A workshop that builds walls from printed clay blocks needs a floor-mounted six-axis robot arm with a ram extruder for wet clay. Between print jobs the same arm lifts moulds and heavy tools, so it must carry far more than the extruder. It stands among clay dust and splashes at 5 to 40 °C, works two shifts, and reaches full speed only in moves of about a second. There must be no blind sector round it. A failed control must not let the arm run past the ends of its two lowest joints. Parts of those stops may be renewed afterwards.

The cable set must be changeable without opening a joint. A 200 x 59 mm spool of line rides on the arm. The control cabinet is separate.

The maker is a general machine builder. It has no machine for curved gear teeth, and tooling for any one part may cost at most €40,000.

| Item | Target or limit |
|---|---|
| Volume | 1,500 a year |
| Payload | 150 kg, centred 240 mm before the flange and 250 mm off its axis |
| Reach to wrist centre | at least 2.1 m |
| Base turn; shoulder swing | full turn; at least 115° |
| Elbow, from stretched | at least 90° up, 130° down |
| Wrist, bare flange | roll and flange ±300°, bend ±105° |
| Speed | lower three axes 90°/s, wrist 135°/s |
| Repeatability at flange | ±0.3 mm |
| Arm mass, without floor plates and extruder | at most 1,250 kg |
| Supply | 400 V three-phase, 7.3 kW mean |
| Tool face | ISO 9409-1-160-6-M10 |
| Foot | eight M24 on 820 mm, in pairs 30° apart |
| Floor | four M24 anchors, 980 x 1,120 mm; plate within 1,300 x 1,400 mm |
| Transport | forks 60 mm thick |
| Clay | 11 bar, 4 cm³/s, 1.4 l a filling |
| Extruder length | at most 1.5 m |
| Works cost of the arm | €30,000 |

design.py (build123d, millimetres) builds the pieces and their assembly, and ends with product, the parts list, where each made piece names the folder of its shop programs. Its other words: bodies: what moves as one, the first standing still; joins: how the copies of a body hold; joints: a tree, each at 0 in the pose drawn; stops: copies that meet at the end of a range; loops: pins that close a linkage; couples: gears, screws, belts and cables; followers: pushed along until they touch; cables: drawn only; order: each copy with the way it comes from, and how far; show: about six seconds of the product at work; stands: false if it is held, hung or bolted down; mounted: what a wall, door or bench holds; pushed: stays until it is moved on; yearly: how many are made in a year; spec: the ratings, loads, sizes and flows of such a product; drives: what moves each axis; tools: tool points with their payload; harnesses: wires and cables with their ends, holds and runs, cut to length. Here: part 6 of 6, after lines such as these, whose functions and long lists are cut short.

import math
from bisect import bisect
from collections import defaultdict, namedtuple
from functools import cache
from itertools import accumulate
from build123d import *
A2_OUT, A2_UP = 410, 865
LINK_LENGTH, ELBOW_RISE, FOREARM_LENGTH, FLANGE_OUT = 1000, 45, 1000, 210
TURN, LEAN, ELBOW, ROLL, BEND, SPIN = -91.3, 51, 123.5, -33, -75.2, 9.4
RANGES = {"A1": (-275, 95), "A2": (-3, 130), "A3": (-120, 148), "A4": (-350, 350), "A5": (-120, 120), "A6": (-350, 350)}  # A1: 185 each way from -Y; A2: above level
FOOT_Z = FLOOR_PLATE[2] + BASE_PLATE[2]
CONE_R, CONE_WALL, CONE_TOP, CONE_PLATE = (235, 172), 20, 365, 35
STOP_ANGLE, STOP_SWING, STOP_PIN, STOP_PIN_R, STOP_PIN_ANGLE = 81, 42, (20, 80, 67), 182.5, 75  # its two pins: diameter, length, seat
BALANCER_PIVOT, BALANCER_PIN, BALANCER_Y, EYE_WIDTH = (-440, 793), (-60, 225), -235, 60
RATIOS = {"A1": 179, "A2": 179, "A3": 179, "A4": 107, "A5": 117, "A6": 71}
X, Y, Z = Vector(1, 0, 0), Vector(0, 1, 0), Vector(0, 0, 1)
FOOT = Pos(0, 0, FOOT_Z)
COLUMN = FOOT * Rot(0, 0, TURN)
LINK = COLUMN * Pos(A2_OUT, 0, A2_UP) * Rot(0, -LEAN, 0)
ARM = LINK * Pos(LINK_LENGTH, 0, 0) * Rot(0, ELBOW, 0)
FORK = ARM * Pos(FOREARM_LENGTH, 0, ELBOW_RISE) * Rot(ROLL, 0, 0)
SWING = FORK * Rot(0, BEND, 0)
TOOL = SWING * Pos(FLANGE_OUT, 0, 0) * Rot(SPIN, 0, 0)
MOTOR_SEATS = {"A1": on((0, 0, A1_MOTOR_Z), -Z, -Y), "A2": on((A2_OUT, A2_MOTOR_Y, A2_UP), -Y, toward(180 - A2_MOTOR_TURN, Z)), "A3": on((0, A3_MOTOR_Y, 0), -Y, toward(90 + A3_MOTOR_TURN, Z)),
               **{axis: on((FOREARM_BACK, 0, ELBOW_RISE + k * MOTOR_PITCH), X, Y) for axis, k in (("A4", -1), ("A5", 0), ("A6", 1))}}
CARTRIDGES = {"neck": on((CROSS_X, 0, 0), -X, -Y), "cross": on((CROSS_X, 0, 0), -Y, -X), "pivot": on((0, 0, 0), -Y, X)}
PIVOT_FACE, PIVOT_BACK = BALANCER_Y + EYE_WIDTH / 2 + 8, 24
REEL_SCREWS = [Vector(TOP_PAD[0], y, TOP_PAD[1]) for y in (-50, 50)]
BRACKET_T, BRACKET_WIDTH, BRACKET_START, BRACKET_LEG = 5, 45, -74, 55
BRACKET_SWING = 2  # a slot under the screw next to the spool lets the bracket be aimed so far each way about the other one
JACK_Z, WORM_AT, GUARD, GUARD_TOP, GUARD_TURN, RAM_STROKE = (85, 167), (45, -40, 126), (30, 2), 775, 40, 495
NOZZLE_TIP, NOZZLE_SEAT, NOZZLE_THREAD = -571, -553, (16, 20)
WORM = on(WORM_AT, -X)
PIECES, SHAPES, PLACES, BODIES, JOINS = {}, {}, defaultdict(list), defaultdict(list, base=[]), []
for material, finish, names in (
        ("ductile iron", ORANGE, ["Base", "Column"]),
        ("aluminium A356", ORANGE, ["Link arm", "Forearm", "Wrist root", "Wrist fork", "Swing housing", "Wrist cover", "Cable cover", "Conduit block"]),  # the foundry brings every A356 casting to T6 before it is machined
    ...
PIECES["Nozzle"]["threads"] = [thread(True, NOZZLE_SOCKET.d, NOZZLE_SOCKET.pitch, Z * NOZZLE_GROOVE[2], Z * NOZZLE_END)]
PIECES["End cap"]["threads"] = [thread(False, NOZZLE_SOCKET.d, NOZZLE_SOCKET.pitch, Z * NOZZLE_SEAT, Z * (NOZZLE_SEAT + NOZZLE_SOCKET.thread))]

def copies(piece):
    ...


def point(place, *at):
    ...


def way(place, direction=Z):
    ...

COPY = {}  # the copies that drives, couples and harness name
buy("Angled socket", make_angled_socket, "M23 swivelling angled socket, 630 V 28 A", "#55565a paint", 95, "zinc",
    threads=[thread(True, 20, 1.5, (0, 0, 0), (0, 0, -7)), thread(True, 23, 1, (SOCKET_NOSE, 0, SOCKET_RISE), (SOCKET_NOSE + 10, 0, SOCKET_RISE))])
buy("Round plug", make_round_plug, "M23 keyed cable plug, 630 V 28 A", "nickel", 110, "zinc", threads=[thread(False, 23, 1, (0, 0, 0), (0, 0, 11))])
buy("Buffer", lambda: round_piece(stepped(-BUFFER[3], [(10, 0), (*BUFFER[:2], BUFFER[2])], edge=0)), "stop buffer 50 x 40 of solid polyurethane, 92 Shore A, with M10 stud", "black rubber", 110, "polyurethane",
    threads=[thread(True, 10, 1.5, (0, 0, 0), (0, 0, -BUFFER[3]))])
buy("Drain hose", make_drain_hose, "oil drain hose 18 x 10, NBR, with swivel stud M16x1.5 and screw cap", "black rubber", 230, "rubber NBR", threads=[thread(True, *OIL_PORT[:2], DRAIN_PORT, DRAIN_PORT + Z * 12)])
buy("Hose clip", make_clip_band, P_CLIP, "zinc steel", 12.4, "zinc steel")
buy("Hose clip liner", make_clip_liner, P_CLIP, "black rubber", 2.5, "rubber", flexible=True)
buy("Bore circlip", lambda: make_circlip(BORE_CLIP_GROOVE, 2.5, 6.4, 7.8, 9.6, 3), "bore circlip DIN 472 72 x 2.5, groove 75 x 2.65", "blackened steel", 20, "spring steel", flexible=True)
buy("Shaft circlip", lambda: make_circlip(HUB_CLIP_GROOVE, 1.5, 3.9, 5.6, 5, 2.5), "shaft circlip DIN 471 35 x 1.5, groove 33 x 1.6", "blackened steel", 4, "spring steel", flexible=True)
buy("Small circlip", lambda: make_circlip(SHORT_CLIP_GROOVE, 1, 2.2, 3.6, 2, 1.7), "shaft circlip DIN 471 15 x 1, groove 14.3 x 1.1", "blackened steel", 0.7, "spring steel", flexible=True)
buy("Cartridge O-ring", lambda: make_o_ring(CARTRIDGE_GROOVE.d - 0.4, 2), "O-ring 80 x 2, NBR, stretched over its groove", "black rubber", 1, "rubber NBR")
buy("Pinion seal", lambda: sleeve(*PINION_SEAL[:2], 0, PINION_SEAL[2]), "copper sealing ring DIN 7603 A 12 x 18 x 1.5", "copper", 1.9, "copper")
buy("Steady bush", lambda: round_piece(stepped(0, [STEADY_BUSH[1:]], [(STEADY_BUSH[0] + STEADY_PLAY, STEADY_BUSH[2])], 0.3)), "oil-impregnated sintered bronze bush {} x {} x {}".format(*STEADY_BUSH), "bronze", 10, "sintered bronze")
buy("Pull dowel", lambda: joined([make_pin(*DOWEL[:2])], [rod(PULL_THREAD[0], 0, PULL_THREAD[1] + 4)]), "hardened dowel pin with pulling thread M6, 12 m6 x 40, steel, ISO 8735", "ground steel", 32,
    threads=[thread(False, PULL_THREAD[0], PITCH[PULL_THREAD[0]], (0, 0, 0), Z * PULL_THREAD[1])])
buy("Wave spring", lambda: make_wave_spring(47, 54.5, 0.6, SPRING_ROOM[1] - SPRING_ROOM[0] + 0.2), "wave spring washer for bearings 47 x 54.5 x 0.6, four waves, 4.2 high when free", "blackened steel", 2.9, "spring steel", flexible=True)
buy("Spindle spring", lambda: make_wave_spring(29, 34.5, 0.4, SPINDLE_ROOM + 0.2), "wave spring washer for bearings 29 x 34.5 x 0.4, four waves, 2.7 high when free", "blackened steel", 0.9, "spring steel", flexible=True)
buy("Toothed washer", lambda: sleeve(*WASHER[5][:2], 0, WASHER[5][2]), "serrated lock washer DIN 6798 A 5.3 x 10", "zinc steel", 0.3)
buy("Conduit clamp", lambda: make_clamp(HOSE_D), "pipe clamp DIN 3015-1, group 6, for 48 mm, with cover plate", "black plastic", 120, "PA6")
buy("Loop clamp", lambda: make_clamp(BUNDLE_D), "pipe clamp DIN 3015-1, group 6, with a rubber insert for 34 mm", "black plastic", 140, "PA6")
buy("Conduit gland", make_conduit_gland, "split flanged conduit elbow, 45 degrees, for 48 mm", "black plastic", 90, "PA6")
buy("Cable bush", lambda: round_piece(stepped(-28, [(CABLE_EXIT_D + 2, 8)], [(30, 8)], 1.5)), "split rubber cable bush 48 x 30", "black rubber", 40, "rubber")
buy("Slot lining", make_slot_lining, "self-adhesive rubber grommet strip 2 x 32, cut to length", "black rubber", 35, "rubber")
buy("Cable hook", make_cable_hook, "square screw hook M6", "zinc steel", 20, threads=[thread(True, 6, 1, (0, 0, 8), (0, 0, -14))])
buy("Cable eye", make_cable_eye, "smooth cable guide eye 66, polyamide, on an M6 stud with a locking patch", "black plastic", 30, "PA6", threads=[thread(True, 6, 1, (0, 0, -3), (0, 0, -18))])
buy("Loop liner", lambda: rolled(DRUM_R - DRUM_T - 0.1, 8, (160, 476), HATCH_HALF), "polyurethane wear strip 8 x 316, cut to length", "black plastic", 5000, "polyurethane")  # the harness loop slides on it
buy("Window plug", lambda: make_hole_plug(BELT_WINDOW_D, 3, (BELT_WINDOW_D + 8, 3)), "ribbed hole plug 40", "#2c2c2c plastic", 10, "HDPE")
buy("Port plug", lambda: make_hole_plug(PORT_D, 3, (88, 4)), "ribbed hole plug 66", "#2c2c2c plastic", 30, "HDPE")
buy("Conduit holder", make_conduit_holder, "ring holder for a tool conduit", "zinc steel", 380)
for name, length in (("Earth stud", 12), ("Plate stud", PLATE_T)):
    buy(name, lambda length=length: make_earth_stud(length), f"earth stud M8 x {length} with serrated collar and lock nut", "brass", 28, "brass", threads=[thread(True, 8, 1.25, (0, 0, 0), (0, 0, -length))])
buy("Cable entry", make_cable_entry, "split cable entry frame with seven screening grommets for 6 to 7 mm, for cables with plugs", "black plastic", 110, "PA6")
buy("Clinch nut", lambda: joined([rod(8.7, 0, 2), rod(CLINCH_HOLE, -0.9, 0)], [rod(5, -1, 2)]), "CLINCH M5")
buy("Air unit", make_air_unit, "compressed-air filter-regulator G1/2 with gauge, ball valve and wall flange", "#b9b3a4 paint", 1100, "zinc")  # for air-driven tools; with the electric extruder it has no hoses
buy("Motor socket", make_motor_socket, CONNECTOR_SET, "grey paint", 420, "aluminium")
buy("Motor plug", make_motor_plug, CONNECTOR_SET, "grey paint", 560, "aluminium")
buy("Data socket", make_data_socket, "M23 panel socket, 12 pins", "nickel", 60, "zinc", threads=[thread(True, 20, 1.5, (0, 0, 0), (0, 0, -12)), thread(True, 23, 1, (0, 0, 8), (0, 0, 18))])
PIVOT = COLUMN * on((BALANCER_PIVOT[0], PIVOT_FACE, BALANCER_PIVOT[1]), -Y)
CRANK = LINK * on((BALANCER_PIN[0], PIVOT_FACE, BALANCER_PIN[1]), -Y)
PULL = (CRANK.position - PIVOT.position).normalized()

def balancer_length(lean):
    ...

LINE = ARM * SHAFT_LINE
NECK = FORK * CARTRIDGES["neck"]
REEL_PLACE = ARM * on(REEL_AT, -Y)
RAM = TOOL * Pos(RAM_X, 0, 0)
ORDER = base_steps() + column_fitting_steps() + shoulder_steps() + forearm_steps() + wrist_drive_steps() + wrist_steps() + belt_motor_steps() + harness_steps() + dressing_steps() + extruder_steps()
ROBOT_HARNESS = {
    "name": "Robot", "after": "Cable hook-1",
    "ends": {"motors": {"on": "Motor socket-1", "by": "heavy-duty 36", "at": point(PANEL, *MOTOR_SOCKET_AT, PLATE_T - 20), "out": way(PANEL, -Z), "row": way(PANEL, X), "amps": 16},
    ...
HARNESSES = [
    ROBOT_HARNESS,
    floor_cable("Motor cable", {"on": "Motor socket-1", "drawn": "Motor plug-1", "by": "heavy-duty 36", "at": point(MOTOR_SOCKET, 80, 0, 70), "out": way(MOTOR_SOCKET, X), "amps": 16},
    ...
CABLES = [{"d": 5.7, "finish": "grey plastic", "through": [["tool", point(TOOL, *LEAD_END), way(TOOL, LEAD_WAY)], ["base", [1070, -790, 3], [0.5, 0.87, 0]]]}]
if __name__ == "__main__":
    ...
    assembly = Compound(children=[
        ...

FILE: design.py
        *copies("Elbow reducer case"),  # Elbow reducer case
        *copies("Elbow reducer main bearing"),  # Elbow reducer main bearing
        *copies("Elbow reducer seal"),  # Elbow reducer seal
        *copies("Elbow reducer O-ring"),  # Elbow reducer O-ring
        *copies("Elbow reducer carrier"),  # Elbow reducer carrier
        *copies("Elbow reducer disc"),  # Elbow reducer disc
        *copies("Elbow reducer input"),  # Elbow reducer input
        *copies("Screw M12x40 painted"),  # Screw M12x40 painted
        *copies("Screw plug M10"),  # Screw plug M10
        *copies("Washer M12"),  # Washer M12
        *copies("Screw M12x55 painted"),  # Screw M12x55 painted
        *copies("A4 pulley"),  # A4 pulley
        *copies("Pulley rim"),  # Pulley rim
        *copies("Line retainer"),  # Line retainer
        *copies("Bearing 61909 inner"),  # Bearing 61909 inner
        *copies("Bearing 61909 outer"),  # Bearing 61909 outer
        *copies("A4 tube"),  # A4 tube
        *copies("Key 6x4x16"),  # Key 6x4x16
        *copies("A6 pulley"),  # A6 pulley
        *copies("Bearing 61809 inner"),  # Bearing 61809 inner
        *copies("Bearing 61809 outer"),  # Bearing 61809 outer
        *copies("Steady bush"),  # Steady bush
        *copies("A6 tube"),  # A6 tube
        *copies("Wave spring"),  # Wave spring
        *copies("Motor sleeve"),  # Motor sleeve
        *copies("Bearing 61907 inner"),  # Bearing 61907 inner
        *copies("Bearing 61907 outer"),  # Bearing 61907 outer
        *copies("A5 shaft"),  # A5 shaft
        *copies("Key 5x5x18"),  # Key 5x5x18
        *copies("Belt 550"),  # Belt 550
        *copies("Wrist motor case"),  # Wrist motor case
        *copies("Wrist motor rotor"),  # Wrist motor rotor
        *copies("Wrist motor stator"),  # Wrist motor stator
        *copies("Wrist motor brake"),  # Wrist motor brake
        *copies("Wrist motor resolver"),  # Wrist motor resolver
        *copies("Screw M10x30"),  # Screw M10x30
        *copies("Wrist root"),  # Wrist root
        *copies("Washer M10"),  # Washer M10
        *copies("Screw M10x45"),  # Screw M10x45
        *copies("Nose cartridge"),  # Nose cartridge
        *copies("Large mitre gear"),  # Large mitre gear
        *copies("Bearing 3207 inner"),  # Bearing 3207 inner
        *copies("Bearing 3207 outer"),  # Bearing 3207 outer
        *copies("Shim 60x72"),  # Shim 60x72
        *copies("Bore circlip"),  # Bore circlip
        *copies("Shim 35x45"),  # Shim 35x45
        *copies("Shaft circlip"),  # Shaft circlip
        *copies("Swing housing"),  # Swing housing
        *copies("Shaft seal 85x100"),  # Shaft seal 85x100
        *copies("Bearing 61817 inner"),  # Bearing 61817 inner
        *copies("Bearing 61817 outer"),  # Bearing 61817 outer
        *copies("Bearing clamp"),  # Bearing clamp
        *copies("Countersunk screw M4x12"),  # Countersunk screw M4x12
        *copies("Cartridge shim"),  # Cartridge shim
        *copies("Spin reducer case"),  # Spin reducer case
        *copies("Spin reducer main bearing"),  # Spin reducer main bearing
        *copies("Spin reducer seal"),  # Spin reducer seal
        *copies("Spin reducer O-ring"),  # Spin reducer O-ring
        *copies("Spin reducer carrier"),  # Spin reducer carrier
        *copies("Spin reducer disc"),  # Spin reducer disc
        *copies("Spin reducer input"),  # Spin reducer input
        *copies("Screw M8x30 painted"),  # Screw M8x30 painted
        *copies("Bend reducer case"),  # Bend reducer case
        *copies("Bend reducer main bearing"),  # Bend reducer main bearing
        *copies("Bend reducer seal"),  # Bend reducer seal
        *copies("Bend reducer O-ring"),  # Bend reducer O-ring
        *copies("Bend reducer carrier"),  # Bend reducer carrier
        *copies("Bend reducer disc"),  # Bend reducer disc
        *copies("Bend reducer input"),  # Bend reducer input
        *copies("Screw M8x35 painted"),  # Screw M8x35 painted
        *copies("Wrist fork"),  # Wrist fork
        *copies("Shaft seal 25x35"),  # Shaft seal 25x35
        *copies("Small mitre gear"),  # Small mitre gear
        *copies("Bearing 61905 inner"),  # Bearing 61905 inner
        *copies("Bearing 61905 outer"),  # Bearing 61905 outer
        *copies("Gear spindle"),  # Gear spindle
        *copies("Bearing 6202 inner"),  # Bearing 6202 inner
        *copies("Bearing 6202 outer"),  # Bearing 6202 outer
        *copies("Shim 36x42"),  # Shim 36x42
        *copies("Bearing cartridge"),  # Bearing cartridge
        *copies("Cartridge O-ring"),  # Cartridge O-ring
        *copies("Shaft seal 35x62"),  # Shaft seal 35x62
        *copies("Cross shaft"),  # Cross shaft
        *copies("Shaft pulley"),  # Shaft pulley
        *copies("Quill pulley"),  # Quill pulley
        *copies("Bearing 6002 inner"),  # Bearing 6002 inner
        *copies("Bearing 6002 outer"),  # Bearing 6002 outer
        *copies("Quill mitre gear"),  # Quill mitre gear
        *copies("Key 5x5x10"),  # Key 5x5x10
        *copies("Small circlip"),  # Small circlip
        *copies("Spindle spring"),  # Spindle spring
        *copies("Centring plug"),  # Centring plug
        *copies("Pull dowel"),  # Pull dowel
        *copies("Shaft seal 15x35"),  # Shaft seal 15x35
        *copies("Pivot shaft"),  # Pivot shaft
        *copies("Belt 680"),  # Belt 680
        *copies("Roller hub"),  # Roller hub
        *copies("Roller rim"),  # Roller rim
        *copies("Button screw M6x30"),  # Button screw M6x30
        *copies("Roller post"),  # Roller post
        *copies("Button screw M6x55"),  # Button screw M6x55
        *copies("Cover gasket"),  # Cover gasket
        *copies("Wrist cover"),  # Wrist cover
        *copies("Screw M6x30"),  # Screw M6x30
        *copies("Roll reducer case"),  # Roll reducer case
        *copies("Roll reducer main bearing"),  # Roll reducer main bearing
        *copies("Roll reducer seal"),  # Roll reducer seal
        *copies("Roll reducer input seal"),  # Roll reducer input seal
        *copies("Roll reducer O-ring"),  # Roll reducer O-ring
        *copies("Roll reducer carrier"),  # Roll reducer carrier
        *copies("Roll reducer disc"),  # Roll reducer disc
        *copies("Roll reducer input"),  # Roll reducer input
        *copies("Screw M8x140"),  # Screw M8x140
        *copies("Tool flange"),  # Tool flange
        *copies("Screw M8x20"),  # Screw M8x20
        *copies("Gauge cartridge 38"),  # Gauge cartridge 38
        *copies("Screw M10x40 painted"),  # Screw M10x40 painted
        *copies("A4 motor pulley"),  # A4 motor pulley
        *copies("Washer M8"),  # Washer M8
        *copies("Screw M8x35"),  # Screw M8x35
        *copies("A6 motor pulley"),  # A6 motor pulley
        *copies("Window plug"),  # Window plug
        *copies("Connector plate"),  # Connector plate
        *copies("Motor socket"),  # Motor socket
        *copies("Screw M4x10"),  # Screw M4x10
        *copies("Data socket"),  # Data socket
        *copies("Plate stud"),  # Plate stud
        *copies("Conduit clamp"),  # Conduit clamp
        *copies("Conduit gland"),  # Conduit gland
        *copies("Screw M4x14"),  # Screw M4x14
        *copies("Toothed washer"),  # Toothed washer
        *copies("Screw M5x12"),  # Screw M5x12
        *copies("Cable bush"),  # Cable bush
        *copies("Nut M6"),  # Nut M6
        *copies("Cable hook"),  # Cable hook
        *copies("Port plug"),  # Port plug
        *copies("Round plug"),  # Round plug
        *copies("Motor plug"),  # Motor plug
        *copies("Lid gasket"),  # Lid gasket
        *copies("Washer M5"),  # Washer M5
        *copies("Box lid"),  # Box lid
        *copies("Screw M5x16"),  # Screw M5x16
        *copies("Air unit"),  # Air unit
        *copies("Screw M5x10"),  # Screw M5x10
        *copies("Cable cover"),  # Cable cover
        *copies("Screw M6x70"),  # Screw M6x70
        *copies("Link plate"),  # Link plate
        *copies("Screw M10x25"),  # Screw M10x25
        *copies("Conduit holder"),  # Conduit holder
        *copies("Screw M6x12"),  # Screw M6x12
        *copies("Reel bracket"),  # Reel bracket
        *copies("Reel"),  # Reel
        *copies("Reel winding"),  # Reel winding
        *copies("Guide arm"),  # Guide arm
        *copies("Perforated plate"),  # Perforated plate
        *copies("Button screw M6x8"),  # Button screw M6x8
        *copies("Screw M8x80"),  # Screw M8x80
        *copies("Reel spacer"),  # Reel spacer
        *copies("Nut M8"),  # Nut M8
        *copies("Jack housing"),  # Jack housing
        *copies("Jack worm"),  # Jack worm
        *copies("Jack wheel"),  # Jack wheel
        *copies("Jack screw"),  # Jack screw
        *copies("Stepper caps"),  # Stepper caps
        *copies("Stepper stator"),  # Stepper stator
        *copies("Stepper hood"),  # Stepper hood
        *copies("Stepper terminals"),  # Stepper terminals
        *copies("Stepper shaft"),  # Stepper shaft
        *copies("Top cap"),  # Top cap
        *copies("Screw M5x40"),  # Screw M5x40
        *copies("Piston"),  # Piston
        *copies("Bonded seal"),  # Bonded seal
        *copies("Piston screw"),  # Piston screw
        *copies("O-ring"),  # O-ring
        *copies("Clay tube"),  # Clay tube
        *copies("Cap screw"),  # Cap screw
        *copies("Band clamp"),  # Band clamp
        *copies("End cap"),  # End cap
        *copies("Nozzle"),  # Nozzle
        *copies("Screw guard"),  # Screw guard
        *copies("Screw M3x6"),  # Screw M3x6
        *copies("Guard plug"),  # Guard plug
        *copies("Dowel"),  # Dowel
        *copies("Extruder adapter"),  # Extruder adapter
        *copies("Extruder rail"),  # Extruder rail
    ])


def hinge(name, carrier, body, place, axis=Z, **more):
    return {"name": name, "type": "hinge", "on": carrier, "moves": body, "at": point(place), "axis": way(place, axis), **more}


def main_axis(name, carrier, body, place, axis, drawn):
    return hinge(name, carrier, body, place, axis, range=[round(limit - drawn, 1) for limit in RANGES[name]])


def geared(follower, driver, ratio, first, second, **more):
    return {"follows": follower, "drive": driver, "ratio": ratio, "between": [first, second], **more}


def belted(follower, driver, first, second, belt_copy):
    return {"follows": follower, "drive": driver, "between": [first, second], "belt": belt_copy}


def nozzle_move(dx, dy, dz, turn=0):
    """The six axes' travel that shifts the upright extruder by so much, and turns it about its own axis."""
    tool = Pos(RAM.position + Vector(dx, dy, dz)) * Rot(0, 0, turn) * Pos(-RAM.position) * TOOL
    wrist_at = Vector(point(tool, -FLANGE_OUT, 0, 0))
    a1 = math.degrees(math.atan2(wrist_at.Y, wrist_at.X))
    out, up, forearm = math.hypot(wrist_at.X, wrist_at.Y) - A2_OUT, wrist_at.Z - FOOT_Z - A2_UP, math.hypot(FOREARM_LENGTH, ELBOW_RISE)
    fold = math.acos((out ** 2 + up ** 2 - LINK_LENGTH ** 2 - forearm ** 2) / (2 * LINK_LENGTH * forearm))
    a2 = math.degrees(math.atan2(up, out) + math.atan2(forearm * math.sin(fold), LINK_LENGTH + forearm * math.cos(fold)))
    a3 = math.degrees(fold + math.atan2(ELBOW_RISE, FOREARM_LENGTH))
    hand = (Rot(0, 0, a1) * Rot(0, a3 - a2, 0)).inverse() * tool
    normal, side, upward = (Vector(way(hand, v)) for v in (X, Y, Z))
    wrist = [math.degrees(a) for a in (math.atan2(-normal.Y, normal.Z), -math.acos(normal.X), math.atan2(-side.X, -upward.X))]
    return {axis: round(value - drawn, 1) for axis, value, drawn in zip(RANGES, (a1, a2, a3, *wrist), (TURN, LEAN, ELBOW, ROLL, BEND, SPIN))}


STROKE = [balancer_length(lean) - balancer_length(LEAN) for lean in range(RANGES["A2"][0], RANGES["A2"][1] + 1)]
# With 150 kg, 240 before the flange and 250 off its axis, A3 holds 2760 N m, A4 and A5 760, A6 370. A2 bears 7050, of which the counterbalancer leaves 3500 at most.
# The rated torques are those for holding and slow moves; at full speed A1 to A3 give 2390 without end, and the peak for the second that such a move lasts.
RATINGS = {"A1": (3600, 8000, 100), "A2": (3600, 8000, 100), "A3": (3200, 7000, 100), "A4": (950, 2300, 167), "A5": (1000, 2400, 154), "A6": (580, 1400, 250)}  # motor x ratio x efficiency, or what the reducer bears; degrees a second

product = {
    "name": "Six-axis industrial robot, 150 kg class, with clay extruder",
    "yearly": 1500,
    "pieces": PIECES,
    "bodies": dict(BODIES),
    "joins": JOINS,
    "joints": [
        # The six ranges are the controller's, which brakes before their ends. On A1, A2, A3 and A5 a buffer meets 1 to 3 degrees further on.
        # They are those of the bare robot: the spool meets the link arm with A3 at -103, and the long extruder limits A4 and A5
        main_axis("A1", "base", "column", COLUMN, Z, TURN), main_axis("A2", "column", "link", LINK, -Y, LEAN), main_axis("A3", "link", "arm", ARM, Y, ELBOW),
        main_axis("A4", "arm", "fork", FORK, X, ROLL), main_axis("A5", "fork", "swing", SWING, Y, BEND), main_axis("A6", "swing", "tool", TOOL, X, SPIN),
        hinge("A1 rotor", "column", "A1 rotor", COLUMN * MOTOR_SEATS["A1"]), hinge("A2 rotor", "column", "A2 rotor", COLUMN * MOTOR_SEATS["A2"]), hinge("A3 rotor", "arm", "A3 rotor", ARM * MOTOR_SEATS["A3"]),
        hinge("A4 shaft", "arm", "A4 shaft", LINE), hinge("A4 rotor", "arm", "A4 rotor", ARM * MOTOR_SEATS["A4"]),
        hinge("A5 input", "swing", "A5 input", FORK * CARTRIDGES["pivot"]), hinge("A5 cross", "fork", "A5 cross", FORK * CARTRIDGES["cross"]), hinge("A5 shaft", "fork", "A5 shaft", NECK),
        hinge("A6 input", "swing", "A6 input", SWING, X), hinge("A6 pivot", "swing", "A6 pivot", FORK * CARTRIDGES["pivot"]), hinge("A6 cross", "fork", "A6 cross", FORK * CARTRIDGES["cross"]),
        hinge("A6 shaft", "fork", "A6 shaft", NECK), hinge("A6 rotor", "arm", "A6 rotor", ARM * MOTOR_SEATS["A6"], -Z),
        *[hinge(axis + " roller", "fork", axis + " roller", place) for axis, place in zip(("A6", "A5"), PLACES["Roller hub"])],
        hinge("trailing stop", "base", "stop ring", FOOT * Pos(0, 0, CONE_TOP), range=[-STOP_SWING, STOP_SWING]),
        hinge("balancer swing", "column", "barrel", PIVOT * Pos(0, 0, PIVOT_FACE - BALANCER_Y)),
        {"name": "balancer stroke", "type": "slide", "on": "barrel", "moves": "rod", "at": point(CRANK, 0, 0, PIVOT_FACE - BALANCER_Y), "axis": list(PULL), "range": [math.floor(min(STROKE)), math.ceil(max(STROKE))]},
        {"name": "ram", "type": "slide", "on": "tool", "moves": "ram", "at": point(RAM), "axis": way(RAM, -Z), "range": [0, RAM_STROKE]},
        hinge("worm wheel", "tool", "worm wheel", RAM * Pos(0, 0, WORM_AT[2])), hinge("worm", "tool", "worm", RAM * WORM), hinge("reel", "guide", "reel", REEL_PLACE, holds_by="hand"),
        hinge("spool aim", "arm", "guide", ARM * Pos(REEL_SCREWS[1] + Z * BRACKET_T / 2), range=[-BRACKET_SWING, BRACKET_SWING], holds_by=["Screw M10x25-6", "Reel bracket-1"]),
    ],
    "stops": [{"joint": "trailing stop", "at": end, "between": ["Stop ring-1", "Pin 20x80-1"]} for end in (-STOP_SWING, STOP_SWING)]
             + [{"joint": "spool aim", "at": end, "between": ["Reel bracket-1", "Screw M10x25-5"]} for end in (-BRACKET_SWING, BRACKET_SWING)],
    "followers": [{"joint": "trailing stop", "between": ["Stop ring-1", "Buffer-1", "Buffer-2"], "pushed": True}],
    "loops": [{"between": ["rod", "link"], "at": point(CRANK, 0, 0, PIVOT_FACE - BALANCER_Y), "axis": way(CRANK)}],
    "couples": [
        geared("A1 rotor", "A1", -RATIOS["A1"], "Main reducer input-1", "Main reducer carrier-1", unit=True),
        geared("A2 rotor", "A2", -RATIOS["A2"], "Main reducer input-2", "Main reducer carrier-2", unit=True),
        geared("A3 rotor", "A3", -RATIOS["A3"], "Elbow reducer input-1", "Elbow reducer carrier-1", unit=True),
        geared("A4 shaft", "A4", -RATIOS["A4"], "Roll reducer input-1", "Roll reducer carrier-1", unit=True),
        belted("A4 rotor", "A4 shaft", "A4 motor pulley-1", "A4 pulley-1", "Belt 550-1"),
        geared("A5 input", "A5", -RATIOS["A5"], "Bend reducer input-1", "Bend reducer carrier-1", unit=True),
        belted("A5 cross", "A5 input", "Shaft pulley-1", "Shaft pulley-2", "Belt 680-2"),
        geared("A5 shaft", "A5 cross", -1, "Small mitre gear-1", "Cross shaft-1"),
        geared("A6 input", "A6", -RATIOS["A6"], "Spin reducer input-1", "Spin reducer carrier-1", unit=True),
        geared("A6 pivot", "A6 input", -1, "Quill mitre gear-2", "Large mitre gear-1"),
        belted("A6 cross", "A6 pivot", "Quill pulley-1", "Quill pulley-2", "Belt 680-1"),
        geared("A6 shaft", "A6 cross", -1, "Large mitre gear-2", "Quill mitre gear-1"),
        belted("A6 rotor", "A6 shaft", "A6 motor pulley-1", "A6 pulley-1", "Belt 550-2"),
        {**belted("A6 roller", "A6 cross", "Roller rim-1", "Quill pulley-1", "Belt 680-1"), "crossed": True},  # the rollers run on the belts' backs, which turns them round
        {**belted("A5 roller", "A5 cross", "Roller rim-2", "Shaft pulley-1", "Belt 680-2"), "crossed": True},
        geared("worm wheel", "ram", 360 / 4, "Jack wheel-1", "Jack screw-1", unit=True),
        geared("worm", "worm wheel", 30, "Jack worm-1", "Jack wheel-1", unit=True),
    ],
    "drives": [*[{"joint": axis, "by": COPY[axis + " motor"], "rated": rated, "peak": peak, "speed": speed, "brake": True, **({"with": {"A5": "A4", "A6": "A5"}[axis]} if axis in ("A5", "A6") else {})}
                 for axis, (rated, peak, speed) in RATINGS.items()],
               {"joint": "ram", "by": ["Stepper caps-1", "Stepper shaft-1"], "rated": 3500, "peak": 5000, "speed": 1.5}],
    "tools": [{"on": "Tool flange-1", "at": point(TOOL), "payload_kg": 150}],
    "harnesses": HARNESSES,
    "cables": CABLES,
    "order": ORDER,
    "show": [*[{"move": {**nozzle_move(dx, dy, dz), "ram": 0.7 * k + 0.7}, "seconds": 0.5} for k, (dx, dy, dz) in enumerate(((-220, 50, 0), (-440, 0, 0), (-440, -110, 0), (-220, -60, 0), (0, -110, 0), (0, 0, 5)))],
             {"move": nozzle_move(0, -150, 450), "seconds": 0.8},
             {"move": {"A1": 60, "A2": 30, "A3": -45, "A4": 33, "A5": 60, "A6": 80}, "seconds": 1.4},
             {"move": {"A1": -35, "A2": 68, "A3": -15, "A4": 80, "A5": 50, "A6": -55}, "seconds": 1.6},
             {"move": nozzle_move(0, 0, 0), "seconds": 1.6}],
    "stands": False,
    "mounted": ["Floor plate-1"],
    "spec": {"grams": 1120000 + 310000 + 12000, "volts": 400, "watts": 7300,
             "loads": [{"in": "Clay tube-1", "bar": 16}],
             "flows": [{"of": "wet clay", "bar": 11, "in": point(RAM), "out": point(RAM, 0, 0, NOZZLE_TIP + 2), "bore": 6}],
             "mates": [["Tool flange-1", "PCD 160"], ["Base-1", "PCD 820"]]},
}
